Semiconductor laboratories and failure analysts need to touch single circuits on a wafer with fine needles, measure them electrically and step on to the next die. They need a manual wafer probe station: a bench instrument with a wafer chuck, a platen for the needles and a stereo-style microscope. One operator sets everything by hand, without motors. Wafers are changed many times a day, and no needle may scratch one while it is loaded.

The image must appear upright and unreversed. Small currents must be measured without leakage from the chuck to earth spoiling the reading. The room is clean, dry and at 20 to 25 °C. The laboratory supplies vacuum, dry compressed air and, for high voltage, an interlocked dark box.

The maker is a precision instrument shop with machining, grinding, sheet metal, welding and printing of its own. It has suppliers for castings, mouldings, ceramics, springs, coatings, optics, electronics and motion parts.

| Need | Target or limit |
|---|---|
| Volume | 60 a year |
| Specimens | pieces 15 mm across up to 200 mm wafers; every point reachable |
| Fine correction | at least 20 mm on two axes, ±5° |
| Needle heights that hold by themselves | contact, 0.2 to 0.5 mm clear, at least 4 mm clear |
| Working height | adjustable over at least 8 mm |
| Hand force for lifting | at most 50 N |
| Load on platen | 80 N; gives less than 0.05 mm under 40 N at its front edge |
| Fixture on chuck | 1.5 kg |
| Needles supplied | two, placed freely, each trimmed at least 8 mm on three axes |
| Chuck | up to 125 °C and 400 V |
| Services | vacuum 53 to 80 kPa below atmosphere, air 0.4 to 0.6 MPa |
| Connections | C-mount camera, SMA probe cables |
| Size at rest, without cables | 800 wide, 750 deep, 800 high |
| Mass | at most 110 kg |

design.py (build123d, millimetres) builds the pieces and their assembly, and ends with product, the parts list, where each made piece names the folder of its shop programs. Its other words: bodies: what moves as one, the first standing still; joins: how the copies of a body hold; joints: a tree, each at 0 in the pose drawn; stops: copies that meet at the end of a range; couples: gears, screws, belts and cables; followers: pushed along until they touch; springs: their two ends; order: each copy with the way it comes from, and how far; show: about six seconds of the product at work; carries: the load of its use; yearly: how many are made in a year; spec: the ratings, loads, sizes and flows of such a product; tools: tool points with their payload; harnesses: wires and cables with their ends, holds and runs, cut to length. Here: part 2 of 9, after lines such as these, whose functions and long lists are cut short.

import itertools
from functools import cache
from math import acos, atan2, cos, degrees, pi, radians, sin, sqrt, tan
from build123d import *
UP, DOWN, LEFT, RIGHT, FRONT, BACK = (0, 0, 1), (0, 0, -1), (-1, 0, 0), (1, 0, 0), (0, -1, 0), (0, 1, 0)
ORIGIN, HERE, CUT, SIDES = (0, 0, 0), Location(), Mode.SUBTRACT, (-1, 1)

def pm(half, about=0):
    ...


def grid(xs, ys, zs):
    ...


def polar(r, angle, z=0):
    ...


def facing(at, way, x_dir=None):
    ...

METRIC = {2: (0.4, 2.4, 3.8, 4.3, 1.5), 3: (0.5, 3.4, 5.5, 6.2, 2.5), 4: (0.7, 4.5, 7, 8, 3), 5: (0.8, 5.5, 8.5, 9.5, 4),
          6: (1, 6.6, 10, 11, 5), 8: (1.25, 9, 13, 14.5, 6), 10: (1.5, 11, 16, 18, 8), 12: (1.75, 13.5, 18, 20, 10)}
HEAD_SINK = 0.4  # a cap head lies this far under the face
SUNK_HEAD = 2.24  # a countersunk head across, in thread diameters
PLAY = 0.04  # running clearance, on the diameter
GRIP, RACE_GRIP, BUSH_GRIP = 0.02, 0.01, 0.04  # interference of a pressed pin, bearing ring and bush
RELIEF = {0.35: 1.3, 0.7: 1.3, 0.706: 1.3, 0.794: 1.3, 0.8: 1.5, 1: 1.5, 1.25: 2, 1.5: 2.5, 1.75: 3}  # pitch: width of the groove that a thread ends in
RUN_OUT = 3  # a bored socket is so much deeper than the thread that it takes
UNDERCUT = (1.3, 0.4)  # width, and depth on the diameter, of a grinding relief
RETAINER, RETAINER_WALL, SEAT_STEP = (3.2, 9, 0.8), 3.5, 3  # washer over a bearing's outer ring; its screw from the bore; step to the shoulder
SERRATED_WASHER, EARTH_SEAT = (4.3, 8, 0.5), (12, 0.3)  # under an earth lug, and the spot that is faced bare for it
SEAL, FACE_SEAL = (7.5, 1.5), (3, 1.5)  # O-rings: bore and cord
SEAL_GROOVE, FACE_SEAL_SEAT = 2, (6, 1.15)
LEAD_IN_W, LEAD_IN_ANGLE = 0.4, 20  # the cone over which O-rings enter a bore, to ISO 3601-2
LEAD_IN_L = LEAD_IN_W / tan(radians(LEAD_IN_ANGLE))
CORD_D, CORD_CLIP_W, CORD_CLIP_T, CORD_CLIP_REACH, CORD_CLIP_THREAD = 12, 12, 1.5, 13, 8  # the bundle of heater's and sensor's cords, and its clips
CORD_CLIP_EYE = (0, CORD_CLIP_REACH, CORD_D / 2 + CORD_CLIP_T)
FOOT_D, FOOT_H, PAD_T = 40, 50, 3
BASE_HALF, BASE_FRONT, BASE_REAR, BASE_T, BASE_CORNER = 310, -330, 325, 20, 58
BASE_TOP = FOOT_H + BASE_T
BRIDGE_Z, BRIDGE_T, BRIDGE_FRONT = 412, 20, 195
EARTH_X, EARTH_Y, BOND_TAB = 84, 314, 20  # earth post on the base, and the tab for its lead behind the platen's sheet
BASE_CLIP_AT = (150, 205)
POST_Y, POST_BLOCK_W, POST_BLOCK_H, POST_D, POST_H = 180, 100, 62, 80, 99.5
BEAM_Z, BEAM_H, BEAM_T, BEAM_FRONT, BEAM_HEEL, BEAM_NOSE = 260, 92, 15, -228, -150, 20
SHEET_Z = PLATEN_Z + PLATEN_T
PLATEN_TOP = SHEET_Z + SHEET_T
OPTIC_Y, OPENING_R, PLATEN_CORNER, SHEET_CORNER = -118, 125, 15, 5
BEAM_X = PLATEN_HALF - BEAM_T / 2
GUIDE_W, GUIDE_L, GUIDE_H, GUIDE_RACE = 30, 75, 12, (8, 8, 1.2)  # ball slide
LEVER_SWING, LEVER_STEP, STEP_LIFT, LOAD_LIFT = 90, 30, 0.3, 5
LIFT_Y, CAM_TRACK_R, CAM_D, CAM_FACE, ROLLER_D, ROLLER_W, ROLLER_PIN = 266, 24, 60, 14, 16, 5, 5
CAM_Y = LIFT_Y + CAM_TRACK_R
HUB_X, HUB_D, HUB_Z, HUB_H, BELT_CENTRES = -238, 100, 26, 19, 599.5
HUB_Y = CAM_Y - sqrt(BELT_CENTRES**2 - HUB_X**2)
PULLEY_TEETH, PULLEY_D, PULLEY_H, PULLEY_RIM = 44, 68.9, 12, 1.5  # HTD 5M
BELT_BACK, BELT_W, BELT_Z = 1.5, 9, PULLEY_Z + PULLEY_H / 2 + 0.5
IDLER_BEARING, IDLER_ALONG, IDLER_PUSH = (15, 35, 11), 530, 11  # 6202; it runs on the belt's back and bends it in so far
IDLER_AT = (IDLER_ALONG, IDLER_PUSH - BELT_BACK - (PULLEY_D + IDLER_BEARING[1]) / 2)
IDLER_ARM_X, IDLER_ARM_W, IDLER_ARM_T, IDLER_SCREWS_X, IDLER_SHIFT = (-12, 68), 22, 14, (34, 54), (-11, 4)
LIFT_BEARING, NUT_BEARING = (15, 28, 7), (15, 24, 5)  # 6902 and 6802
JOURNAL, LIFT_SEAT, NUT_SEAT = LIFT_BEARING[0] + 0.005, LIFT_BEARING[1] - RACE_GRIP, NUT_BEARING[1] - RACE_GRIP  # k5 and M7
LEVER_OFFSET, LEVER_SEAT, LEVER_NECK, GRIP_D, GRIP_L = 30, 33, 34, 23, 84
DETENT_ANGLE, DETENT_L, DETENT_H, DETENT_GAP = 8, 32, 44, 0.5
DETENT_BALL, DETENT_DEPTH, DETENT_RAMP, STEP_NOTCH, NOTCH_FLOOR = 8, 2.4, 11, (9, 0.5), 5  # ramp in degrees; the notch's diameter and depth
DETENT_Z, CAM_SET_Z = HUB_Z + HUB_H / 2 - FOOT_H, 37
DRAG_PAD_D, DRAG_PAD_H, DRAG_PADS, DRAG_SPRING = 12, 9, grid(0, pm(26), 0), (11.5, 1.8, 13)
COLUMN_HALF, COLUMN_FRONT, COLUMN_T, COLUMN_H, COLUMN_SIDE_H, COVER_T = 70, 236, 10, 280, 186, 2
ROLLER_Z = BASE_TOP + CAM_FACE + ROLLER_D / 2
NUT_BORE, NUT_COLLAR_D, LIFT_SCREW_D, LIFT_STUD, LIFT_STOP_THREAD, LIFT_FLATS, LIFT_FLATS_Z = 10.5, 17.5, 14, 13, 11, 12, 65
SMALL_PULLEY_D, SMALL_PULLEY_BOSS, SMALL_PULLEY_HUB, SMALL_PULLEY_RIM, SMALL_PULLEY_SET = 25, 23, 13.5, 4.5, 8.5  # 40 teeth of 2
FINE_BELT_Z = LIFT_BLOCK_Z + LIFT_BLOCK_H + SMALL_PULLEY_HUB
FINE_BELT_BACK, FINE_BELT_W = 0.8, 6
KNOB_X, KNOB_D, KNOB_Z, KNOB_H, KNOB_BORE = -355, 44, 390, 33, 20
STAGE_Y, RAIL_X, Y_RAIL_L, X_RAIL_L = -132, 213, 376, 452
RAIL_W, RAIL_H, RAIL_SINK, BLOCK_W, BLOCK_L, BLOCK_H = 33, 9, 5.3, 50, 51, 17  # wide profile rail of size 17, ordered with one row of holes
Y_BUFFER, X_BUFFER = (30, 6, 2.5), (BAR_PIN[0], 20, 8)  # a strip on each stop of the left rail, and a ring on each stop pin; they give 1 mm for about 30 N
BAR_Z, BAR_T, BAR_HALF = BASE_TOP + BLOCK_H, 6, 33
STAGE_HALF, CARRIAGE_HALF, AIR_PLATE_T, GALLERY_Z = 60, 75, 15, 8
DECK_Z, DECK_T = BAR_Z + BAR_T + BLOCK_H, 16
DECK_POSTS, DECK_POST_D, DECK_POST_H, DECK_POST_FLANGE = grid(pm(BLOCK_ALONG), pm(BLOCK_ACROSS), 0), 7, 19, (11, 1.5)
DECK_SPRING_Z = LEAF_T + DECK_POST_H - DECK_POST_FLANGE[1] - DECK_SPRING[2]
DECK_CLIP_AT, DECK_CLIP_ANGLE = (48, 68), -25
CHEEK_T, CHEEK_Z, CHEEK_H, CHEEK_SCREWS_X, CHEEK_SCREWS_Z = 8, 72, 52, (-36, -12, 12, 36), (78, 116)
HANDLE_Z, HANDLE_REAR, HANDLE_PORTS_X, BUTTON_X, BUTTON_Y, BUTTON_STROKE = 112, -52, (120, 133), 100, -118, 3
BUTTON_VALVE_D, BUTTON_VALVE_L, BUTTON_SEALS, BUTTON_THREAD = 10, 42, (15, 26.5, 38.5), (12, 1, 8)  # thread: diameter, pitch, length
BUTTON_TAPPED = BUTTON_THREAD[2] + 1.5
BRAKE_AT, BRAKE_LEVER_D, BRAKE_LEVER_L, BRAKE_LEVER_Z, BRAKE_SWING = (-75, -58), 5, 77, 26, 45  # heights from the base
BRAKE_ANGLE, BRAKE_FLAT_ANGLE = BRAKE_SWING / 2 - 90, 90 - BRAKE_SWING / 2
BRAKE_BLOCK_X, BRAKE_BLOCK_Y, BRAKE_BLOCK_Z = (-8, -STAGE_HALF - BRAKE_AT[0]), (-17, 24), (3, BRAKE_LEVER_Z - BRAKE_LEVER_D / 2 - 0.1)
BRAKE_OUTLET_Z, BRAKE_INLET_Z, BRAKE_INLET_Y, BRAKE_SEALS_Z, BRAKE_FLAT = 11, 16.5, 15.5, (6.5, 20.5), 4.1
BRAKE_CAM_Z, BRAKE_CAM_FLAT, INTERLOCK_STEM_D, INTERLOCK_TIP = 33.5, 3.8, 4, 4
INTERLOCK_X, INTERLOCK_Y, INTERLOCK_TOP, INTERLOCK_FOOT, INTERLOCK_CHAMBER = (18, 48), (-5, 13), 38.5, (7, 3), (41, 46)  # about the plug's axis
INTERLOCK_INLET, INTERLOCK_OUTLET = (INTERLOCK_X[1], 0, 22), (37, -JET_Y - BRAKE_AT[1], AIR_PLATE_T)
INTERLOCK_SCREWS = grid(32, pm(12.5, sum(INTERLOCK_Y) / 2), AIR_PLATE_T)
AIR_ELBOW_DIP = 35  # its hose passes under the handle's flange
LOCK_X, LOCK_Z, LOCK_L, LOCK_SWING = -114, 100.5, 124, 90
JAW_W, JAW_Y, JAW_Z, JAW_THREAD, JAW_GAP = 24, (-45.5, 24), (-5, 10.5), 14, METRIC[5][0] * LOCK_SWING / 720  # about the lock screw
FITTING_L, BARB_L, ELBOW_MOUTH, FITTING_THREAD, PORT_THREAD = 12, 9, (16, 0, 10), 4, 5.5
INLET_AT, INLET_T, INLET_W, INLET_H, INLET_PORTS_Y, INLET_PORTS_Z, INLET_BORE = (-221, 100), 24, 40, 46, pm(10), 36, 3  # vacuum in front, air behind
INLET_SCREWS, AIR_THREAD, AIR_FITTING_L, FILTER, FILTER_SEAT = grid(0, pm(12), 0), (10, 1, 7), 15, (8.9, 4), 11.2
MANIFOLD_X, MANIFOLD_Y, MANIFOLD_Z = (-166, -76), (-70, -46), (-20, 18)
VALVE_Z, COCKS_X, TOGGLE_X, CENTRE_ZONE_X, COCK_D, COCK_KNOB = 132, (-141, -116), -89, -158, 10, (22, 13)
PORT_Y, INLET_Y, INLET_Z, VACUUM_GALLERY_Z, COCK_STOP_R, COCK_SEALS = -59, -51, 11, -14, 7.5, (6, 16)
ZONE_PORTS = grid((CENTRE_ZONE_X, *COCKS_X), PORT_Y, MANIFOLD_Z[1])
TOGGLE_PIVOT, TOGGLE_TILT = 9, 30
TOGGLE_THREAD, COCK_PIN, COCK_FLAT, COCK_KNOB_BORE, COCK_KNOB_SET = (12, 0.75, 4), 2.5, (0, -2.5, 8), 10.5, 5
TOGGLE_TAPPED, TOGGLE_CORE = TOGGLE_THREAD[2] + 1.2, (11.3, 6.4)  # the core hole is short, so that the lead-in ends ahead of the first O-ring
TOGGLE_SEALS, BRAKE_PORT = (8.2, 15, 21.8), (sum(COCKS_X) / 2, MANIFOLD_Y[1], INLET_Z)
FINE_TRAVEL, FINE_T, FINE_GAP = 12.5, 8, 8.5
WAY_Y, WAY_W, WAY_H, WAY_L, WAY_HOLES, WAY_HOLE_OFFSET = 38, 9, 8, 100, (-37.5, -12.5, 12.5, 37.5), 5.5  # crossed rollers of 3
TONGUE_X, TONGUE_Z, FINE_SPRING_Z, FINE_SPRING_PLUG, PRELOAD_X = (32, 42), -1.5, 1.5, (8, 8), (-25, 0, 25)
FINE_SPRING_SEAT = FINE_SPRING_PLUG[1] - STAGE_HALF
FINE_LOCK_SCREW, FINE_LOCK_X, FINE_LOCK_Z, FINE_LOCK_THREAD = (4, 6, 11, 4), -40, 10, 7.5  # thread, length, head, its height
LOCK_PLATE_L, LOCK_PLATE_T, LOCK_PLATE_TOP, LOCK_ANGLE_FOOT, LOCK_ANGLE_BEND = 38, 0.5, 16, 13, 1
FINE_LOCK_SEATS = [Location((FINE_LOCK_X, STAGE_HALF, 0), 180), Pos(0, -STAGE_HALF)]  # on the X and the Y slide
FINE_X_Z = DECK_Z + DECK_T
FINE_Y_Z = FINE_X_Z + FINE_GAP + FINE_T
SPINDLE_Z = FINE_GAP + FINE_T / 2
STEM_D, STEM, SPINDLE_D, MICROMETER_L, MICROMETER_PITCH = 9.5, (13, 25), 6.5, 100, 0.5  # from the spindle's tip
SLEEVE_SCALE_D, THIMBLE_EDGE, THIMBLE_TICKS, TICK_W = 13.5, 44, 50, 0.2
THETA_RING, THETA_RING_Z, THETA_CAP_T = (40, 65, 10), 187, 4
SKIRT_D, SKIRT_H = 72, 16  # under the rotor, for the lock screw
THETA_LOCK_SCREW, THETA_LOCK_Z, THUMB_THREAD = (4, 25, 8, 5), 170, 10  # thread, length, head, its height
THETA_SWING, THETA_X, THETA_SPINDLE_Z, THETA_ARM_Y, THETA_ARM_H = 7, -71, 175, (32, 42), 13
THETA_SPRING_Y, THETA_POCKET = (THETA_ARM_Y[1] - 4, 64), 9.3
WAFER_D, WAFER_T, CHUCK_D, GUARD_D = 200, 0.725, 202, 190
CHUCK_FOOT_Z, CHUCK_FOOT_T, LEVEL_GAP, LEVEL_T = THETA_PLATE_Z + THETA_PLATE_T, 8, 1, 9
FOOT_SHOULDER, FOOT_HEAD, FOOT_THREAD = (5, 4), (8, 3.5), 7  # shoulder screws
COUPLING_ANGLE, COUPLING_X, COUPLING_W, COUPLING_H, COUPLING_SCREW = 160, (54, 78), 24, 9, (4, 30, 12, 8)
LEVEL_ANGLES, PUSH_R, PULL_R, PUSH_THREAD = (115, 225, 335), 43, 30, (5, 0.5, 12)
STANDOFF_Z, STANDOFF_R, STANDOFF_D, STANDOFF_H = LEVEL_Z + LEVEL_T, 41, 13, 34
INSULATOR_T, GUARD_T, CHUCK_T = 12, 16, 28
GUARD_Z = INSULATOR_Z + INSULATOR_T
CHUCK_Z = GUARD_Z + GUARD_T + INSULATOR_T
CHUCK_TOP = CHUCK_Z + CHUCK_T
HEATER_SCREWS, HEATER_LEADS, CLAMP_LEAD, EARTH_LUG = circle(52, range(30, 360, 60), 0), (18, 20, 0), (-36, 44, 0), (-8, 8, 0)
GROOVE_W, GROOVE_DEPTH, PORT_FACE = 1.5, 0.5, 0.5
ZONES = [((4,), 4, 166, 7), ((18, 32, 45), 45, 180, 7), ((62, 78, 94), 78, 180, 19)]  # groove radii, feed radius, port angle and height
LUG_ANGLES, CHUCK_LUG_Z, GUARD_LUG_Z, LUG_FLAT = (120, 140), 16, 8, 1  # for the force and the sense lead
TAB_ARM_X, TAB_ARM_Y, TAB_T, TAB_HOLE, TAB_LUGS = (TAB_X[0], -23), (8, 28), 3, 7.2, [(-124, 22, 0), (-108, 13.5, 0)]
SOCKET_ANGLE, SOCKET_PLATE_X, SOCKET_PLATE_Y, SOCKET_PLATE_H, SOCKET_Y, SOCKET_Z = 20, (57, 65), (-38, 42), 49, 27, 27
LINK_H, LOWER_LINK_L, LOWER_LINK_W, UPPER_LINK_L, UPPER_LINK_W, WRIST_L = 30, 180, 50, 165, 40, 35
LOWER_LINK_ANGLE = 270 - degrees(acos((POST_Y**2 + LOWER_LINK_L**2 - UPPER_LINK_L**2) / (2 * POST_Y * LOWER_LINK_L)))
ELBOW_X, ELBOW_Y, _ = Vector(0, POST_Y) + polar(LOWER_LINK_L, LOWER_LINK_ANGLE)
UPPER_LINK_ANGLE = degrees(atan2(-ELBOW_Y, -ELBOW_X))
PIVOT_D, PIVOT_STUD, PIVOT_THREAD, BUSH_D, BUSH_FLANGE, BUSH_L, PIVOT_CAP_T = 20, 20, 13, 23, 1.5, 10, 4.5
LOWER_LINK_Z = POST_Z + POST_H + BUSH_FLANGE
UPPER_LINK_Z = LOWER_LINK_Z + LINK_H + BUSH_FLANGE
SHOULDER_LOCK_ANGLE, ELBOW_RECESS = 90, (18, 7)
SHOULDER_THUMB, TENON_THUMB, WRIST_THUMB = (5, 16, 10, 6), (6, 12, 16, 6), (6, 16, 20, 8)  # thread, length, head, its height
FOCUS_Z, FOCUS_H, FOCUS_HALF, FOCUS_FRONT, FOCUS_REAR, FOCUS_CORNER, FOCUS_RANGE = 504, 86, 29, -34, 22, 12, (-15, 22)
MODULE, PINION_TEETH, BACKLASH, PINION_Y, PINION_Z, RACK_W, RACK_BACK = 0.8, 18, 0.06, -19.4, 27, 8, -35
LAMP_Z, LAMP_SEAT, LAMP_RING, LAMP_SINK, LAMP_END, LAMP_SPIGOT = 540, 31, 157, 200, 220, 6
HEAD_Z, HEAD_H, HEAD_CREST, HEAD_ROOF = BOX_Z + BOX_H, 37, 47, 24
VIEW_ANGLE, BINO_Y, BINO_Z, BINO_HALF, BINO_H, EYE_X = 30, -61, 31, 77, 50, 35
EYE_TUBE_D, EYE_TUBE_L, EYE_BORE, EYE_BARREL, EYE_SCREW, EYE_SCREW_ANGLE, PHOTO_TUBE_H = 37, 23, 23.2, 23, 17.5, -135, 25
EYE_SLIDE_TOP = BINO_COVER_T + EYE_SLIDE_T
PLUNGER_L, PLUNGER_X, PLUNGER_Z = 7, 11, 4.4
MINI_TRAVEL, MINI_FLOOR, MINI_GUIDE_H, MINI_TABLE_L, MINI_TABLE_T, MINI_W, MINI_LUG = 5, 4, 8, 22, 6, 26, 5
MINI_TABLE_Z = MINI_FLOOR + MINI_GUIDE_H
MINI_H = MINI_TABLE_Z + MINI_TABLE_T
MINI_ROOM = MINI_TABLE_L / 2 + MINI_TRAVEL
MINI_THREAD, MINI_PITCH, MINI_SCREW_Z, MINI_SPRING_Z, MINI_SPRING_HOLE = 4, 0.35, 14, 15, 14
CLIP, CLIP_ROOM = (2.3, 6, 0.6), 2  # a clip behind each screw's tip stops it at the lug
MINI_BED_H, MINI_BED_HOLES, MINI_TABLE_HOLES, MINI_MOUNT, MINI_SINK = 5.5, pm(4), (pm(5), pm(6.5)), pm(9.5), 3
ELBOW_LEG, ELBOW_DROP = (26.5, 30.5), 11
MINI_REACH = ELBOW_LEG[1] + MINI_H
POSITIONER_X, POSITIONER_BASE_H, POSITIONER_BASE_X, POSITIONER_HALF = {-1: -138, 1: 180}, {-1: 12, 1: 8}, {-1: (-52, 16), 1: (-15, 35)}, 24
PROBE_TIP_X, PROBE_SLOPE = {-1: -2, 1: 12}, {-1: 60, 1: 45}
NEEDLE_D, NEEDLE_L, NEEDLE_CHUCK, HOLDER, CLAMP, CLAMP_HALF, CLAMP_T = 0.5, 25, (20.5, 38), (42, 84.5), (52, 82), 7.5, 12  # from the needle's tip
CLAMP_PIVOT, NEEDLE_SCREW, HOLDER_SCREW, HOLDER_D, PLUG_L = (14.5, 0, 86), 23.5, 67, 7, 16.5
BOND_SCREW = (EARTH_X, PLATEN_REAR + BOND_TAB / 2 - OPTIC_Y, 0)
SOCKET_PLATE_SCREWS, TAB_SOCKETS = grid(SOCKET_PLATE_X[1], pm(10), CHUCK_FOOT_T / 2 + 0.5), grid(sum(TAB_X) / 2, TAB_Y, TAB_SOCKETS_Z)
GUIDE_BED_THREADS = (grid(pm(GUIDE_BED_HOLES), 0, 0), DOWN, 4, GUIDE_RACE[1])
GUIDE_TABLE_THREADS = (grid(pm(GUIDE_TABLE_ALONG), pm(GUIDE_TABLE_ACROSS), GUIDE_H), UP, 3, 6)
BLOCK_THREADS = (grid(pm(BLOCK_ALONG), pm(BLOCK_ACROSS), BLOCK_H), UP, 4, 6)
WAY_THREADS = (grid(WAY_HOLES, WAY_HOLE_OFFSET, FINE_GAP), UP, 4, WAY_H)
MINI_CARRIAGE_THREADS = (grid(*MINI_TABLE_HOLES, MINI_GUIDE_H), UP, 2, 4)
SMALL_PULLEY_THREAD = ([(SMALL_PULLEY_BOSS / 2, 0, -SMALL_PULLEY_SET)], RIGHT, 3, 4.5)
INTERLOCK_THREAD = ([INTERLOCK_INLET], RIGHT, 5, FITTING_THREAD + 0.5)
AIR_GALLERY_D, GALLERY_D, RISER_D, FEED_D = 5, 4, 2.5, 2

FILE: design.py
FINE_SPRING_BORE = ([(-STAGE_HALF, 0, FINE_SPRING_Z)], LEFT, 6.8, STAGE_HALF + TONGUE_X[0] - FINE_TRAVEL + 3)
HANDLE_GALLERIES = [(grid(HANDLE_PORTS_X, HANDLE_REAR, 0), BACK, RISER_D, HANDLE_REAR - BUTTON_Y)]
VACUUM_GALLERIES = [([(MANIFOLD_X[0], INLET_Y, INLET_Z), (MANIFOLD_X[0], PORT_Y, VACUUM_GALLERY_Z)], LEFT, GALLERY_D, TOGGLE_X - MANIFOLD_X[0] + GALLERY_D),
                    ([*ZONE_PORTS, (TOGGLE_X, PORT_Y, MANIFOLD_Z[1])], UP, RISER_D, MANIFOLD_Z[1] - VACUUM_GALLERY_Z), ([(TOGGLE_X, INLET_Y, MANIFOLD_Z[1])], UP, RISER_D, MANIFOLD_Z[1])]
CHUCK_GALLERIES = [gallery for _, feed, angle, z in ZONES for gallery in (
    ([polar(CHUCK_D / 2, angle, z)], polar(1, angle), GALLERY_D, CHUCK_D / 2 - feed + FEED_D), ([polar(feed, angle, CHUCK_T)], UP, FEED_D, CHUCK_T - z))]

# Lead-ins of the valves' bores: mouths, the way they face, the bore's diameter
BUTTON_LEAD_IN = ([(BUTTON_X + BUTTON_TAPPED + 3 * BUTTON_THREAD[1], BUTTON_Y, 0)], LEFT, BUTTON_VALVE_D)
TOGGLE_LEAD_IN = ([(TOGGLE_X, MANIFOLD_Y[0] + TOGGLE_CORE[1], 0)], FRONT, COCK_D)
COCK_LEAD_INS = (grid(COCKS_X, MANIFOLD_Y[1], 0), BACK, COCK_D)
BRAKE_LEAD_IN = ([(0, 0, BRAKE_BLOCK_Z[0])], DOWN, COCK_D)

# Where the modules stand
HUB = Pos(HUB_X, HUB_Y, HUB_Z)
LEVER = HUB * facing((-LEVER_SEAT, LEVER_OFFSET, HUB_H / 2), LEFT)
DETENT = Location((HUB_X, HUB_Y, FOOT_H), DETENT_ANGLE) * Pos(HUB_D / 2 + DETENT_GAP, 0)
DETENT_BORE = DETENT * facing((DETENT_BALL / 2 - DETENT_DEPTH - DETENT_GAP, 0, DETENT_Z), RIGHT)
CAM = Location((0, CAM_Y, BASE_TOP), -LEVER_SWING / 2)
BELT = Location((HUB_X, HUB_Y, 0), degrees(atan2(CAM_Y - HUB_Y, -HUB_X)))
IDLER = BELT * Location((*IDLER_AT, FOOT_H - IDLER_ARM_T), -90)
EARTH_POST = Pos(EARTH_X, EARTH_Y, BASE_TOP - EARTH_SEAT[1] + SERRATED_WASHER[2])
BOND = Pos(0, OPTIC_Y, SHEET_Z - SERRATED_WASHER[2]) * facing(BOND_SCREW, DOWN, RIGHT)
DRAGS = [HUB * Pos(x, y, HUB_H) for x, y, _ in DRAG_PADS]
COLUMN = Pos(0, COLUMN_FRONT, BASE_TOP)
COLUMN_COVER = facing((0, BASE_REAR - COVER_T, BASE_TOP), BACK, LEFT)
TAPPET = Pos(0, LIFT_Y, ROLLER_Z)
LIFT, KNOB, STAGE, OPTIC = Pos(0, LIFT_Y), Pos(KNOB_X, LIFT_Y), Pos(0, STAGE_Y), Pos(0, OPTIC_Y)
SMALL_PULLEYS = [LIFT * Pos(Z=FINE_BELT_Z), KNOB * facing((0, 0, FINE_BELT_Z), DOWN, BACK)]
BEAMS = {side: Pos(side * BEAM_X, 0, BEAM_Z) for side in SIDES}
BRIDGE = Pos(0, POST_Y, BRIDGE_Z)
AIR_PLATE, CROSS_BAR, HANDLE, MANIFOLD = (STAGE * Pos(Z=z) for z in (BASE_TOP, BAR_Z, HANDLE_Z, VALVE_Z))
CHEEKS = [STAGE * Rot(Z=turn) * Pos(0, CARRIAGE_HALF, CHEEK_Z) for turn in (180, 0)]
AIR_ELBOW = HANDLE * facing((HANDLE_PORTS_X[0], HANDLE_REAR, 0), BACK, LEFT) * Rot(Z=-AIR_ELBOW_DIP)
VACUUM_ELBOW = MANIFOLD * facing((MANIFOLD_X[0], INLET_Y, INLET_Z), LEFT, BACK)
BRAKE_ELBOW = MANIFOLD * facing(BRAKE_PORT, BACK, RIGHT)
CORD_CLIPS = [STAGE * Location((*DECK_CLIP_AT, FINE_X_Z), DECK_CLIP_ANGLE), Pos(*BASE_CLIP_AT, BASE_TOP)]
INLET = Pos(*INLET_AT, BASE_TOP)
(VACUUM_IN, AIR_IN), (VACUUM_OUT, AIR_OUT) = ([facing((side * INLET_T / 2, y, INLET_PORTS_Z), (side, 0, 0)) for y in INLET_PORTS_Y] for side in SIDES)
HANDLE_INLET = HANDLE * facing((HANDLE_PORTS_X[1], HANDLE_REAR, 0), BACK)
BUTTON = HANDLE * facing((BUTTON_X, BUTTON_Y, 0), RIGHT, BACK)
BRAKE = AIR_PLATE * Pos(BRAKE_AT)
BRAKE_LEVER = BRAKE * Rot(Z=BRAKE_ANGLE) * facing((0, 0, BRAKE_LEVER_Z), RIGHT)
BRAKE_INLET = BRAKE * Pos(0, BRAKE_INLET_Y, BRAKE_BLOCK_Z[1])
INTERLOCK_PORT = BRAKE * facing(INTERLOCK_INLET, RIGHT)
INTERLOCK_STEM = BRAKE * facing((0, 0, BRAKE_CAM_Z), RIGHT)
DECK_SPRINGS = [STAGE * Pos(x, y, DECK_Z + DECK_SPRING_Z) for x, y, _ in DECK_POSTS]
JAW = STAGE * Pos(LOCK_X, 0, LOCK_Z)
LOCK = JAW * facing((0, -RAIL_W / 2 - JAW_GAP, 0), FRONT)
COCKS = [MANIFOLD * facing((x, MANIFOLD_Y[0], 0), FRONT, RIGHT) for x in COCKS_X]
COCK_KNOBS = [cock * Pos(Z=COVER_T + 0.2) for cock in COCKS]
TOGGLE = MANIFOLD * Pos(TOGGLE_X, MANIFOLD_Y[0])
FINE_SLIDES = [STAGE * Pos(Z=FINE_X_Z), STAGE * Location((0, 0, FINE_Y_Z), -90)]
WAYS = [slide * Rot(Z=turn) * Pos(0, WAY_Y) for slide in FINE_SLIDES for turn in (0, 180)]
FINE_SPRINGS = [slide * facing((FINE_SPRING_SEAT, 0, FINE_SPRING_Z), RIGHT) for slide in FINE_SLIDES]
LOCK_PLATES = [slide * seat for slide, seat in zip(FINE_SLIDES, FINE_LOCK_SEATS)]
FINE_LOCKS = [plate * facing((0, -LOCK_PLATE_T - METRIC[4][0] * LOCK_SWING / 360, FINE_LOCK_Z), FRONT) for plate in LOCK_PLATES]
THETA_BRACKET = STAGE * Pos(THETA_X, 0, THETA_SPINDLE_Z)
THETA_SPRING_SEAT = THETA_BRACKET * facing((0, THETA_SPRING_Y[1], 0), FRONT)
MICROMETERS = [*(slide * facing((STAGE_HALF, 0, SPINDLE_Z), RIGHT, UP) for slide in FINE_SLIDES), THETA_BRACKET * facing((0, THETA_ARM_Y[0], 0), FRONT, LEFT)]
THETA_LOCK = STAGE * facing((0, -SKIRT_D / 2 - METRIC[4][0] * LOCK_SWING / 360 - THETA_LOCK_SCREW[1], THETA_LOCK_Z), FRONT)
COUPLING, SOCKET_PLATE = (STAGE * Location((0, 0, CHUCK_FOOT_Z), angle) for angle in (COUPLING_ANGLE, SOCKET_ANGLE))
BIAS_SOCKETS = [STAGE * Pos(Z=STANDOFF_Z) * facing(mouth, FRONT) for mouth in TAB_SOCKETS]
CHUCK_PORTS = [STAGE * Rot(Z=angle) * facing((CHUCK_D / 2 - PORT_FACE, 0, CHUCK_Z + z), RIGHT, BACK) for _, _, angle, z in ZONES]
LUGS = [STAGE * Rot(Z=angle) * facing((d / 2 - LUG_FLAT, 0, z), RIGHT, BACK) for d, z in ((GUARD_D, GUARD_Z + GUARD_LUG_Z), (CHUCK_D, CHUCK_Z + CHUCK_LUG_Z)) for angle in LUG_ANGLES]
LUGS += [STAGE * Pos(Z=STANDOFF_Z) * Pos(EARTH_LUG), *(STAGE * Pos(x, y, STANDOFF_Z + TAB_T) for x, y, _ in TAB_LUGS)]
LINKS = [Location((0, POST_Y, LOWER_LINK_Z), LOWER_LINK_ANGLE), Location((ELBOW_X, ELBOW_Y, UPPER_LINK_Z), UPPER_LINK_ANGLE)]
SHOULDER_LOCK = LINKS[0] * Rot(Z=SHOULDER_LOCK_ANGLE) * facing(((PIVOT_D - PLAY) / 2 + SHOULDER_THUMB[1], 0, LINK_H / 2), RIGHT)
WRIST, FOCUS = LINKS[1] * Pos(UPPER_LINK_L, 0), Pos(Z=FOCUS_Z)
FOCUS_ENDS = [FOCUS * facing((0, PINION_Y, PINION_Z), (side, 0, 0), BACK) for side in SIDES]
HEAD = OPTIC * Pos(Z=HEAD_Z)
BINO = Pos(0, BINO_Y, BINO_Z) * Rot(X=90 - VIEW_ANGLE)
EYES = [HEAD * BINO * Location((x, 0, EYE_SLIDE_TOP), EYE_SCREW_ANGLE) for x in pm(EYE_X)]
EYE_SLIDES = [HEAD * BINO * Rot(Z=turn) * Pos(X=EYE_X) for turn in (180, 0)]
LAMP = OPTIC * facing((0, 0, LAMP_Z), LEFT, DOWN)
LAMP_BOARD = LAMP * Pos(Z=LAMP_SINK - LAMP_SPIGOT) * Rot(X=180)


def positioner(side):
    return Location((POSITIONER_X[side], OPTIC_Y, PLATEN_TOP), 90 + 90 * side)


def mini_slides(side):
    """The cradles of a positioner's Y, X and Z axes."""
    foot = positioner(side) * Pos(Z=POSITIONER_BASE_H[side])
    return [foot * Rot(Z=90 * side), foot * Location((0, 0, MINI_H), 180), probe_arm_place(side) * facing(ORIGIN, LEFT, UP)]


def elbow_place(side):
    return positioner(side) * Pos(Z=POSITIONER_BASE_H[side] + MINI_H + MINI_TABLE_Z)


def probe_arm_place(side):
    return elbow_place(side) * Pos(MINI_REACH, 0, -ELBOW_DROP)


def probe(side):
    """At the needle's tip, z up the probe."""
    run, rise, _ = polar(1, PROBE_SLOPE[side])
    return facing((PROBE_TIP_X[side], OPTIC_Y, CHUCK_TOP + WAFER_T + PLAY), (side * run, 0, rise), (side * rise, 0, -run))


MINI_SLIDES = mini_slides(-1) + mini_slides(1)
ADJUSTERS = [slide * facing((MINI_TABLE_L / 2, 0, MINI_SCREW_Z), RIGHT) for slide in MINI_SLIDES]
MINI_SPRINGS = [slide * facing((-MINI_ROOM, 0, MINI_SPRING_Z), RIGHT) for slide in MINI_SLIDES]
CLAMP_SCREWS = [facing((probe(side) * Pos(CLAMP_PIVOT)).position + (0, -CLAMP_T / 2, 0), FRONT) for side in SIDES]


# ---------------------------------------------------------------- features

def prism(axis, outline, span, mode=Mode.ADD, on=HERE):
    """Extrudes an outline along an axis. Corners are (y, z), (x, z) or (x, y); a third number rounds the corner."""
    plane = {"X": Plane.YZ.offset(min(span)), "Y": Plane.XZ.offset(-max(span)), "Z": Plane.XY.offset(min(span))}[axis]
    plane = Plane(on * plane.location)
    with BuildSketch(plane) as sketch:
        Polygon(*[corner[:2] for corner in outline], align=None)
        for u, v, r in (corner for corner in outline if corner[2:] and corner[2]):
            fillet(sketch.vertices().sort_by_distance((u, v, 0))[0], r)
    extrude(sketch.sketch, max(span) - min(span), dir=plane.z_dir, mode=mode)


def oblong(us, vs, r=0):
    return [(us[0], vs[0], r), (us[1], vs[0], r), (us[1], vs[1], r), (us[0], vs[1], r)]


def both_halves(half):
    return [*half, *[(-u, *rest) for u, *rest in reversed(half)]]


def block(xs, ys, zs, r=0, mode=Mode.ADD, on=HERE):
    prism("Z", oblong(xs, ys, r), zs, mode, on)


def turned(profile, mode=Mode.ADD, on=HERE):
    """Revolves an outline of (diameter, z) about z."""
    with BuildSketch(Plane(on * Plane.XZ.location)) as sketch:
        Polygon(*[(d / 2, z) for d, z in profile], align=None)
    revolve(sketch.sketch, Axis.Z.located(on), mode=mode)


def disc(d, zs, bore=0, edge=0, mode=Mode.ADD, on=HERE):
    low, high = zs
    rim = [(d - 2 * edge, low), (d, low + edge), (d, high - edge), (d - 2 * edge, high)] if edge else [(d, low), (d, high)]
    turned([(bore, low), *rim, (bore, high)], mode, on)


def drill(mouths, out, d, depth, on=HERE):
    with Locations([on * facing(mouth, out) for mouth in mouths]):
        Cylinder(d / 2, depth, align=(Align.CENTER, Align.CENTER, Align.MAX), mode=CUT)


def stud(m, shoulder, tip, pitch=None):
    """Outline of an outside thread, from the relief at its shoulder to the chamfer at its tip."""
    pitch, way = pitch or METRIC[m][0], 1 if tip > shoulder else -1
    root, relief = round(m - 1.4 * pitch, 1), shoulder + way * RELIEF[pitch]
    return [(root, shoulder), (root, relief), (m, relief), (m, tip - way * (m - root) / 2), (root, tip)]


def fine_stud(thread, shoulder, way):
    d, pitch, length = thread
    return stud(d, shoulder, shoulder + way * length, pitch)


def fine_socket(thread, mouth, way, bore):
    """Outline of an inside thread, from its mouth past the run-out to the bore that follows."""
    d, pitch, length = thread
    core, end, floor = round(d - pitch, 1), mouth + way * (length + 1), mouth + way * (length + RUN_OUT)
    return [(d, mouth), (d, end), (core, end), (core, floor), (bore, floor)]


def journal(shoulder, way):
    """Outline of the grinding relief with which a bearing's journal leaves its shoulder."""
    width, root = UNDERCUT[0], LIFT_BEARING[0] - UNDERCUT[1]
    return [(root, shoulder), (root, shoulder + way * width), (JOURNAL, shoulder + way * width)]


def tap(mouths, out, m, depth, on=HERE, pitch=None):
    """Blind threads: the core hole runs three pitches further."""
    pitch = pitch or METRIC[m][0]
    drill(mouths, out, round(m - pitch + 0.01, 1), depth + 3 * pitch, on)
    drill(mouths, out, m, depth, on)


def clear(mouths, out, m, depth, on=HERE):
    drill(mouths, out, METRIC[m][1], depth, on)


def counterbore(mouths, out, m, depth, sink=None, on=HERE):
    clear(mouths, out, m, depth, on)
    drill(mouths, out, METRIC[m][3], sink or m + HEAD_SINK, on)


def countersink(mouths, out, m, depth, on=HERE):
    clear(mouths, out, m, depth, on)
    with Locations([on * facing(mouth, out) for mouth in mouths]):
        Cone(m / 2, SUNK_HEAD * m / 2, (SUNK_HEAD - 1) * m / 2, align=(Align.CENTER, Align.CENTER, Align.MAX), mode=CUT)


def lead_in(mouths, out, d):
    with Locations([facing(mouth, out) for mouth in mouths]):
        Cone(d / 2, d / 2 + LEAD_IN_W, LEAD_IN_L, align=(Align.CENTER, Align.CENTER, Align.MAX), mode=CUT)


def stop_groove(r, middle, swing, pin, zs):
    """An arc in which a stop pin runs through the swing."""
    side = 0.1
    arc = swing - 2 * degrees(side / r)
    with BuildSketch(Plane.XY.offset(zs[0])) as sketch:
        with BuildLine() as path:
            CenterArc((0, 0), r, middle - arc / 2, arc)
        SlotArc(path.edges()[0], pin + 2 * side)
    extrude(sketch.sketch, zs[1] - zs[0], dir=UP, mode=CUT)


def ring_grooves(d, floor, width, heights, on=HERE):
    for z in heights:
        disc(d, pm(width / 2, z), floor, mode=CUT, on=on)


def bearing_bore(bearing, mouth, out, depth, shoulder, retainers):
    """One bore for two bearings and their spacer: it ends on a shoulder, and washers close its mouth."""
    drill([mouth], out, bearing[1] - SEAT_STEP, depth + shoulder)
    drill([mouth], out, bearing[1] - RACE_GRIP, depth)
    tap(retainers, out, 3, 6.5, Pos(mouth))


def at_height(points, z):
    return [(x, y, z) for x, y, *_ in points]


# ---------------------------------------------------------------- standard parts

# Studs, set screws and the screws in shaft ends and pivots take thread locker; plugs and fittings take sealant
SCREWS = {name: size for size, names in {
    "ISO4762 M2x6": ["Mini bed screw", "Mini table screw", "Board screw", "Tube screw"],
    "ISO4762 M3x6": ["Lamp lock screw"],
    "ISO4762 M3x8": ["Field stop screw", "Binocular cover screw", "Interlock screw"],
    "ISO4762 M3x10": ["Fixed way screw", "Tab screw"],
    "ISO4762 M3x12": ["Rack screw", "Coupling block screw"],
    "ISO4762 M3x14": ["Leg table screw"],
    "ISO4762 M3x16": ["Rail stop screw", "Guide table screw", "Tappet screw"],
    "ISO4762 M3x20": ["Socket plate screw"],
    "ISO4762 M3x25": ["Head screw", "Theta bracket screw"],
    "ISO4762 M3x30": ["Micrometer bracket screw", "Brake block screw"],
    "ISO4762 M4x5": ["Bond screw"],
    "ISO4762 M4x8": ["X rail screw"],
    "ISO4762 M4x10": ["Moving way screw", "Prism box screw"],
    "ISO4762 M4x12": ["Y rail screw", "Tappet guide screw", "Cheek screw", "Theta base screw", "Theta plate screw", "Lower standoff screw"],
    "ISO4762 M4x16": ["Pulley screw", "Column side screw", "Leg bed screw", "Flange screw", "Theta arm screw", "Upper standoff screw", "Ring screw", "Focus stop screw",
                      "Guard screw", "Corner screw"],
    "ISO4762 M4x20": ["Guide bed screw", "Housing screw", "Pull screw", "Clamp screw"],
    "ISO4762 M4x25": ["Deck screw"],
    "ISO4762 M4x35": ["Stack screw"],
    "ISO4762 M4x40": ["Detent post screw"],
    "ISO4762 M5x10": ["Lift stop screw", "Cage screw"],
    "ISO4762 M5x25": ["Column foot screw", "Inlet block screw", "Idler arm screw", "Lift block screw", "Guide pad screw"],
    "ISO4762 M6x12": ["Shaft end screw"],
    "ISO4762 M6x16": ["Upright screw", "Bridge screw"],
    "ISO4762 M6x20": ["Rear beam screw", "Platen screw", "Leg screw"],
    "ISO4762 M6x35": ["Post screw"],
    "ISO4762 M8x16": ["Drop rod screw"],
    "ISO4762 M8x25": ["Post block screw"],
    "ISO10642 M3x8": ["Cradle screw"],
    "ISO10642 M3x10": ["Sheet screw", "Carrier screw"],
    "ISO10642 M4x10": ["Cross bar screw", "Theta cap screw"],
    "ISO10642 M4x25": ["Tension screw"],
    "ISO10642 M6x16": ["Pivot screw"],
    "ISO7380 M3x6": ["Lug screw", "Retainer screw", "Jaw leaf screw", "Lock plate screw"],
    "ISO7380 M3x8": ["Column cover screw", "Housing cover screw"],
    "ISO7380 M3x12": ["Heater screw"],
    "ISO7380 M4x6": ["Panel screw"],
    "ISO7380 M4x8": ["Leaf screw", "Cord clip screw"],
    "ISO7380 M4x12": ["Binocular screw"],
    "ISO4026 M2x2": ["Needle screw"],
    "ISO4026 M2x5": ["Eyepiece set screw"],
    "ISO4026 M3x3": ["Brake block plug", "Camera set screw"],
    "ISO4026 M3x4": ["Small pulley set screw"],
    "ISO4026 M3x6": ["Holder set screw"],
    "ISO4026 M3x8": ["Cock knob set screw", "Preload screw"],
    "ISO4026 M3x10": ["Gib screw"],
    "ISO4026 M4x4": ["Stem set screw"],
    "ISO4026 M5x5": ["Vacuum plug"],
    "ISO4026 M5x8": ["Cam pulley set screw"],
    "ISO4026 M5x12": ["Lift knob set screw", "Ring set screw", "Focus knob set screw"],
    "ISO4026 M6x6": ["Air plug"],
    "ISO4026 M8x8": ["Fine spring plug"],
    "ISO4026 M10x10": ["Detent screw"],
}.items() for name in names}

@cache
def make_screw(size):
    standard, thread = size.split(" M")
    m, length = map(int, thread.split("x"))
    _, _, head, _, key = METRIC[m]
    tip = min(0.12 * m, 0.6)
    heads = {"ISO4762": ([(m, 0), (head, 0), (head, 0.9 * m), (0.9 * head, m), (0, m)], key, 0.55 * m),
             "ISO10642": ([(m, (1 - SUNK_HEAD) * m / 2), (SUNK_HEAD * m, 0), (0, 0)], 0.8 * key, 0.44 * m),
             "ISO7380": ([(m, 0), (1.9 * m, 0), (1.9 * m, 0.55 * m), (0, 0.55 * m)], 0.8 * key, 0.33 * m),
             "ISO4026": ([(m, 0), (0, 0)], m / 2, 0.39 * min(length, 1.5 * m))}
    outline, socket, depth = heads[standard]
    with BuildPart() as part:
        turned([(0, -length), (m - 2 * tip, -length), (m, tip - length), *outline])
        if standard == "ISO7380":
            fillet(part.edges().sort_by(Axis.Z)[-1], 0.45 * m)
        with BuildSketch(Plane.XY.offset(outline[-1][1])):
            RegularPolygon(socket / 2, 6, major_radius=False)
        extrude(amount=-depth, mode=CUT)
    return part.part


@cache
def make_ring(bore, outside, height, edge=0):
    """Washers, dowels, magnets and the rings of bearings."""
    with BuildPart() as part:
        disc(outside, (0, height), bore, edge)
    return part.part


def make_dowel(d, length):
    return make_ring(0, d, length, d / 10)


def make_inner_ring(bore, outside, width):
    return make_ring(bore, bore + 0.32 * (outside - bore), width)


def make_outer_ring(bore, outside, width):
    return make_ring(bore + 0.32 * (outside - bore) + PLAY, outside, width, 0.3)


def make_theta_ring(inner):
    """One ring of the crossed roller bearing; the rollers go with the inner one."""
    bore, outside, width = THETA_RING
    edge, track = (bore, 50) if inner else (outside, 50 + PLAY)
    with BuildPart() as part:
        turned([(edge, 0), (track, 0), (track, 2), (track + 6, width / 2), (track, width - 2), (track, width), (edge, width)])
    return part.part


def make_spring(outside, wire, length):
    return make_ring(outside - 2 * wire, outside, length)  # the coils at their fitted length


@cache
def make_disc_spring(bore, outside, thickness, height):
    with BuildPart() as part:
        turned([(bore, height - thickness), (bore, height), (bore + 2, height), (outside, thickness), (outside, 0), (outside - 2, 0)])
    return part.part


def make_foot_pad():
    with BuildPart() as part:
        turned([(0, -PAD_T), (30.3, -PAD_T), (36, 0), (0, 0)])
    return part.part


@cache
def make_y_buffer():
    length, depth, height = Y_BUFFER
    with BuildPart() as part:
        block(pm(length / 2), pm(depth / 2), (-height, 0))
    return part.part


def make_detent_ball():
    with BuildPart() as part:
        Sphere(DETENT_BALL / 2)
    return part.part


@cache
def make_o_ring(bore, cord):
    with BuildPart() as part:
        Torus((bore + cord) / 2, cord / 2)
    return part.part


@cache
def make_thumb_screw(m, length, head, height):
    with BuildPart() as part:
        disc(m, (-length, 0))
        disc(head, (0, height), edge=0.8)
    return part.part


@cache
def make_shoulder_screw():
    (d, length), (head, height) = FOOT_SHOULDER, FOOT_HEAD
    with BuildPart() as part:
        turned([(0, -FOOT_THREAD), (4, -FOOT_THREAD), (4, 0), (d, 0), (d, length), (head, length), (head, length + height), (0, length + height)])
        with BuildSketch(Plane.XY.offset(length + height)):
            RegularPolygon(1.25, 6, major_radius=False)
        extrude(amount=-2, mode=CUT)
    return part.part


@cache
def make_push_screw():
    """From its ball tip."""
    d, _, length = PUSH_THREAD
    with BuildPart() as part:
        turned([(0, 0), (1.5, 0), (d - 1, 0.6), (d, 1.1), (d, length), (0, length)])
        hexagon(8, (length, length + 3.5))
    return part.part


@cache
def make_cord_clip():
    """About its screw; the cord runs along x."""
    eye = facing(CORD_CLIP_EYE, RIGHT)
    with BuildPart() as part:
        block(pm(CORD_CLIP_W / 2), (-5.5, CORD_CLIP_REACH), (0, CORD_CLIP_T))
        disc(CORD_D + 2 * CORD_CLIP_T, pm(CORD_CLIP_W / 2), CORD_D, on=eye)
        clear([ORIGIN], DOWN, 4, CORD_CLIP_T)
    return part.part


@cache
def make_clip():
    groove, outside, thickness = CLIP
    with BuildPart() as part:
        disc(outside, (0, thickness), groove)
        block((0, outside), pm(0.45 * groove), (0, thickness), mode=CUT)
    return part.part


@cache
def make_plunger():
    """From the tip of its sprung nose, which is drawn pressed in."""
    with BuildPart() as part:
        turned([(0, 0), (0.8, 0), (1.5, 0.5), (2.4, 0.5), (3, 0.8), (3, PLUNGER_L), (0, PLUNGER_L)])
        block(pm(0.2), pm(2), (PLUNGER_L - 0.8, PLUNGER_L), mode=CUT)
    return part.part


def make_earth_post():
    with BuildPart() as part:
        hexagon(10, (0, 4))
        turned([(0, -8), (4, -8), (4, 4), (6, 4), (6, 6), (9.5, 6), (9.5, 17), (8.5, 18), (4, 18), (4, 6), (0, 6)])
    return part.part


def race(half, height, rib, grow=0):
    """Section of a guide's bed, with a row of balls along each flank."""
    row, flank = 0.55 * height, abs(rib)
    return both_halves([(half + grow, 0), (half + grow, row - flank), (half + grow + rib, row), (half + grow, row + flank), (half + grow, height + grow)])


@cache
def make_guide_bed():
    with BuildPart() as part:
        prism("X", race(*GUIDE_RACE), pm(GUIDE_L / 2))
        drill(*GUIDE_BED_THREADS)
    return part.part


@cache
def make_guide_table():
    with BuildPart() as part:
        block(pm(GUIDE_L / 2), pm(GUIDE_W / 2), (1.5, GUIDE_H))
        prism("X", race(*GUIDE_RACE, PLAY / 2), pm(GUIDE_L / 2), CUT)
        drill(*GUIDE_TABLE_THREADS)
    return part.part


@cache
def make_rail(length, holes):
    with BuildPart() as part:
        prism("X", race(RAIL_W / 2, RAIL_H, -1.2), pm(length / 2))
        counterbore(grid(holes, 0, RAIL_H), UP, 4, RAIL_H, RAIL_SINK)
    return part.part


@cache
def make_rail_block():
    with BuildPart() as part:
        block(pm(BLOCK_L / 2), pm(BLOCK_W / 2 - 0.5), (2.5, BLOCK_H - 0.5))  # end caps with wipers
        block(pm(17), pm(BLOCK_W / 2), (2.5, BLOCK_H))
        prism("X", race(RAIL_W / 2, RAIL_H, -1.2, PLAY / 2), pm(BLOCK_L / 2), CUT)
        drill(*BLOCK_THREADS)
    return part.part


@cache
def make_mini_bed():
    with BuildPart() as part:
        prism("X", race(4, MINI_BED_H, 0.8), pm(10))
        counterbore(grid(MINI_BED_HOLES, 0, MINI_BED_H), UP, 2, MINI_BED_H)
    return part.part


@cache
def make_mini_carriage():
    with BuildPart() as part:
        block(pm(10), pm(8.5), (1, MINI_GUIDE_H))
        prism("X", race(4, MINI_BED_H, 0.8, PLAY / 2), pm(10), CUT)
        drill(*MINI_CARRIAGE_THREADS)
        drill(grid(MINI_BED_HOLES, 0, MINI_GUIDE_H), UP, 4.3, 3)
    return part.part


@cache
def make_fixed_way():
    """Inner rail of a crossed roller way, with its caged rollers."""
    row, roller = FINE_GAP / 2, 2.1
    with BuildPart() as part:
        block(pm(WAY_L / 2), (-WAY_W, -0.7), (0, WAY_H))
        prism("X", [(-roller, row), (0, row - roller), (roller, row), (0, row + roller)], pm(WAY_L / 2 - FINE_TRAVEL))
        counterbore(grid(WAY_HOLES, -WAY_HOLE_OFFSET, WAY_H), UP, 3, WAY_H)
    return part.part


@cache
def make_moving_way():
    row, vee = FINE_GAP / 2, 2.1 + PLAY / 2
    with BuildPart() as part:
        block(pm(WAY_L / 2), (0.7, WAY_W), (FINE_GAP - WAY_H, FINE_GAP))
        prism("X", [(0, row - vee), (vee, row), (0, row + vee)], pm(WAY_L / 2), CUT)
        drill(*WAY_THREADS)
    return part.part


@cache
def make_micrometer_sleeve():
    d, scale = SLEEVE_SCALE_D, pm(FINE_TRAVEL, THIMBLE_EDGE)
    with BuildPart() as part:
        turned([(SPINDLE_D, STEM[0]), (STEM_D, STEM[0]), (STEM_D, STEM[1]), (d, STEM[1]), (d, 72), (SPINDLE_D, 72)])
        with BuildSketch(Plane.YZ.offset(d / 2)):
            with Locations((0, THIMBLE_EDGE)):
                Rectangle(TICK_W, scale[1] - scale[0] + 2)
                with GridLocations(0, 1, 1, round(scale[1] - scale[0]) + 1):
                    Rectangle(1.2, TICK_W, align=(Align.MIN, Align.CENTER))
        extrude(amount=-TICK_W, mode=CUT)
    return part.part


@cache
def make_micrometer_thimble():
    with BuildPart() as part:
        turned([(0, 0), (1, 0), (SPINDLE_D, 1), (SPINDLE_D, 86), (13.7, 86), (13.7, THIMBLE_EDGE), (14.5, THIMBLE_EDGE), (17, THIMBLE_EDGE + 8), (17, 76), (18, 76),
                (18, MICROMETER_L - 1), (16, MICROMETER_L), (0, MICROMETER_L)])
        with PolarLocations(7.55, THIMBLE_TICKS), Locations(Location((0, 0, THIMBLE_EDGE + 1.8), (0, 9, 0))):
            Box(0.3, TICK_W, 4, mode=CUT)
    return part.part


def make_knob_belt():
    with BuildPart() as part:
        with BuildSketch():
            with Locations((-KNOB_X / 2, 0)):
                SlotCenterToCenter(-KNOB_X, SMALL_PULLEY_D + 2 * FINE_BELT_BACK)
                SlotCenterToCenter(-KNOB_X, SMALL_PULLEY_D, mode=CUT)
        extrude(amount=FINE_BELT_W / 2, both=True)
    return part.part


def make_lever_belt():
    """From the lever's pulley along x to the cam's, and back over the idler."""
    lever, cam, idler = Vector(), Vector(BELT_CENTRES, 0), Vector(IDLER_AT)
    apart = (PULLEY_D + IDLER_BEARING[1]) / 2 + BELT_BACK
    first, second = (degrees(atan2(to.Y, to.X) + side * acos(apart / to.length)) for side, to in zip(SIDES, (idler - lever, idler - cam)))
    with BuildPart() as part:
        with BuildSketch():
            for r, mode in ((PULLEY_D / 2 + BELT_BACK, Mode.ADD), (PULLEY_D / 2, CUT)):
                with BuildLine():
                    arcs = [ThreePointArc(*(centre + polar(radius, angle) for angle in angles)) for centre, radius, angles in (
                        (lever, r, (90, 180, first)), (idler, r - apart, (first, (first + second) / 2, second)), (cam, r, (second, 0, 90)))]
                    for arc, following in zip(arcs, arcs[1:] + arcs[:1]):
                        Line(arc @ 1, following @ 0)
                make_face(mode=mode)
        extrude(amount=BELT_W / 2, both=True)
    return part.part


@cache
def make_small_pulley():
    bore, hub, rim = NUT_BEARING[0], SMALL_PULLEY_HUB, SMALL_PULLEY_RIM
    with BuildPart() as part:
        turned([(bore, -hub), (NUT_COLLAR_D, -hub), (NUT_COLLAR_D, 1 - hub), (SMALL_PULLEY_BOSS, 1 - hub), (SMALL_PULLEY_BOSS, -rim), (30, -rim), (30, 1 - rim), (SMALL_PULLEY_D, 1 - rim),
                (SMALL_PULLEY_D, rim - 1), (30, rim - 1), (30, rim), (bore, rim)])
        drill(*SMALL_PULLEY_THREAD)
    return part.part


def make_cam_roller():
    with BuildPart() as part:
        Sphere(ROLLER_D / 2)
        Cylinder(ROLLER_D, ROLLER_W, mode=Mode.INTERSECT)
        Hole((8 + PLAY) / 2)
    return part.part


@cache
def make_pivot_bush():
    with BuildPart() as part:
        turned([(PIVOT_D, -BUSH_FLANGE), (30, -BUSH_FLANGE), (30, 0), (BUSH_D + BUSH_GRIP, 0), (BUSH_D + BUSH_GRIP, BUSH_L), (PIVOT_D, BUSH_L)])
    return part.part


def hexagon(flats, zs):
    prism("Z", [polar(flats / sqrt(3), angle)[:2] for angle in range(0, 360, 60)], zs)


@cache
def make_fitting(length):
    """Straight fitting, M5 to a hose of 4."""
    with BuildPart() as part:
        disc(5, (-FITTING_THREAD, 0))
        hexagon(8, (0, 4))
        disc(7.5, (4, length), edge=0.5)
        Hole(1.25)
    return part.part


def make_air_fitting():
    """Straight fitting for the supply's hose of 6."""
    with BuildPart() as part:
        disc(AIR_THREAD[0], (-AIR_THREAD[2], 0))
        hexagon(13, (0, 6))
        disc(12, (6, AIR_FITTING_L), edge=0.5)
        Hole(2.5)
        drill([(0, 0, AIR_FITTING_L)], UP, 6, AIR_FITTING_L - 1)
    return part.part


@cache
def make_elbow_fitting():
    """Swivel elbow, M5 to a hose of 4 that leaves along x."""
    reach, _, rise = ELBOW_MOUTH
    with BuildPart() as part:
        disc(5, (-FITTING_THREAD, 0))
        hexagon(9, (0, 3.5))
        disc(8.8, (3.5, 15), edge=0.5)
        disc(8, (0, reach), on=facing((0, 0, rise), RIGHT))
        drill([(0, 0, -FITTING_THREAD)], DOWN, 2.5, FITTING_THREAD + rise + 2)
        drill([ELBOW_MOUTH], RIGHT, 2.4, reach)
    return part.part


def make_button_valve():
    """Cartridge along z, its button toward -z. Each port opens into a ring channel between two O-rings."""
    with BuildPart() as part:
        disc(BUTTON_VALVE_D - PLAY, (0, BUTTON_VALVE_L), edge=0.4)
        ring_grooves(BUTTON_VALVE_D, SEAL[0], SEAL_GROOVE, BUTTON_SEALS)
        ring_grooves(BUTTON_VALVE_D, SEAL[0], GALLERY_D, [x - BUTTON_X for x in HANDLE_PORTS_X])
        disc(BUTTON_THREAD[0], (0, BUTTON_THREAD[2]))
        hexagon(14, (-5, 0))
        disc(9, (-13, -5))
        drill([(0, 0, -13)], DOWN, 5, BUTTON_VALVE_L + 11.5)
        disc(7, (0, 2 + BUTTON_STROKE), mode=CUT)
        drill([(BUTTON_VALVE_D / 2, 0, x - BUTTON_X) for x in HANDLE_PORTS_X], RIGHT, 3, 5)
    return part.part


def make_button():
    land, cap = 5 - PLAY, -13 - BUTTON_STROKE
    with BuildPart() as part:
        turned([(0, cap - 8), (9, cap - 8), (11, cap - 7), (11, cap), (land, cap), (land, 0), (6.8, 0), (6.8, 2), (land, 2), (land, 12), (2.5, 12),
                (2.5, 30.5), (land, 30.5), (land, 37), (0, 37)])
    return part.part


def make_interlock_valve():
    """About the brake plug's axis. Air enters behind the poppet, and leaves through the foot."""
    (left, right), (front, rear), (ear, foot), (seat, _) = INTERLOCK_X, INTERLOCK_Y, INTERLOCK_FOOT, INTERLOCK_CHAMBER
    along, (x, y, _) = facing((0, 0, BRAKE_CAM_Z), RIGHT), INTERLOCK_OUTLET
    with BuildPart() as part:
        block(INTERLOCK_X, INTERLOCK_Y, (AIR_PLATE_T, INTERLOCK_TOP))
        block(INTERLOCK_X, (front - ear, rear + ear), (AIR_PLATE_T, AIR_PLATE_T + foot), 3)
        disc(7, (9, left), on=along)
        clear(INTERLOCK_SCREWS, DOWN, 3, foot)
        disc(INTERLOCK_STEM_D, (0, seat), mode=CUT, on=along)
        disc(8, INTERLOCK_CHAMBER, mode=CUT, on=along)
        drill(*INTERLOCK_THREAD)
        drill([INTERLOCK_INLET], RIGHT, 3, right - seat)
        disc(RISER_D, (INTERLOCK_INLET[2], BRAKE_CAM_Z), mode=CUT, on=Pos(seat + 1.5, 0))
        drill([(x, y + 1.5, BRAKE_CAM_Z)], BACK, 3, y + 1.5)
        drill([INTERLOCK_OUTLET], DOWN, RISER_D, BRAKE_CAM_Z - AIR_PLATE_T)
        drill([INTERLOCK_OUTLET], DOWN, *FACE_SEAL_SEAT)
    return part.part


def make_interlock_stem():
    """From the brake plug's axis; the poppet is on its seat."""
    d, tip, seat, neck = INTERLOCK_STEM_D - PLAY, INTERLOCK_TIP, INTERLOCK_CHAMBER[0], 1.5
    with BuildPart() as part:
        turned([(0, tip), (0.6, tip), (d, tip + 1.7), (d, seat - 8), (neck, seat - 8), (neck, seat), (5, seat), (5, seat + 2), (0, seat + 2)])
    return part.part


def make_toggle_valve():
    """Cartridge along y, its lever toward -y. Each port opens into a ring channel between two O-rings; the nut locks it upright."""
    along, front = facing(ORIGIN, FRONT, RIGHT), MANIFOLD_Y[0]
    with BuildPart() as part:
        disc(COCK_D - PLAY, (front - MANIFOLD_Y[1], 0), edge=0.3, on=along)
        ring_grooves(COCK_D, SEAL[0], SEAL_GROOVE, [-depth for depth in TOGGLE_SEALS], along)
        ring_grooves(COCK_D, 6, FEED_D + 0.2, [front - y for y in (PORT_Y, INLET_Y)], along)
        disc(TOGGLE_THREAD[0], (-TOGGLE_THREAD[2], TOGGLE_PIVOT + 2), on=along)
        prism("Y", [polar(8.5, angle)[:2] for angle in range(0, 360, 60)], (-COVER_T - 3, -COVER_T))
        with Locations((0, -TOGGLE_PIVOT, 0)):
            Sphere(3 + PLAY / 2, mode=CUT)
        flank = 1.5 / cos(radians(TOGGLE_TILT))
        flare = flank + 3 * tan(radians(TOGGLE_TILT))
        prism("X", [(-TOGGLE_PIVOT, -flank), (-TOGGLE_PIVOT, flank), (-TOGGLE_PIVOT - 3, flare), (-TOGGLE_PIVOT - 3, -flare)], pm(1.55), CUT)
        drill([(0, PORT_Y - front, -5)], DOWN, FEED_D, 5)
        drill([(0, INLET_Y - front, 5)], UP, FEED_D, 5)
        drill([(0, INLET_Y - front + 2, 0)], BACK, 3, INLET_Y - PORT_Y + 4)
    return part.part


def make_toggle_lever():
    with BuildPart() as part:
        Sphere(3)
        turned([(0, 0), (3, 0), (3, 6), (5, 23), (3.5, 25), (0, 25)])
    return part.part
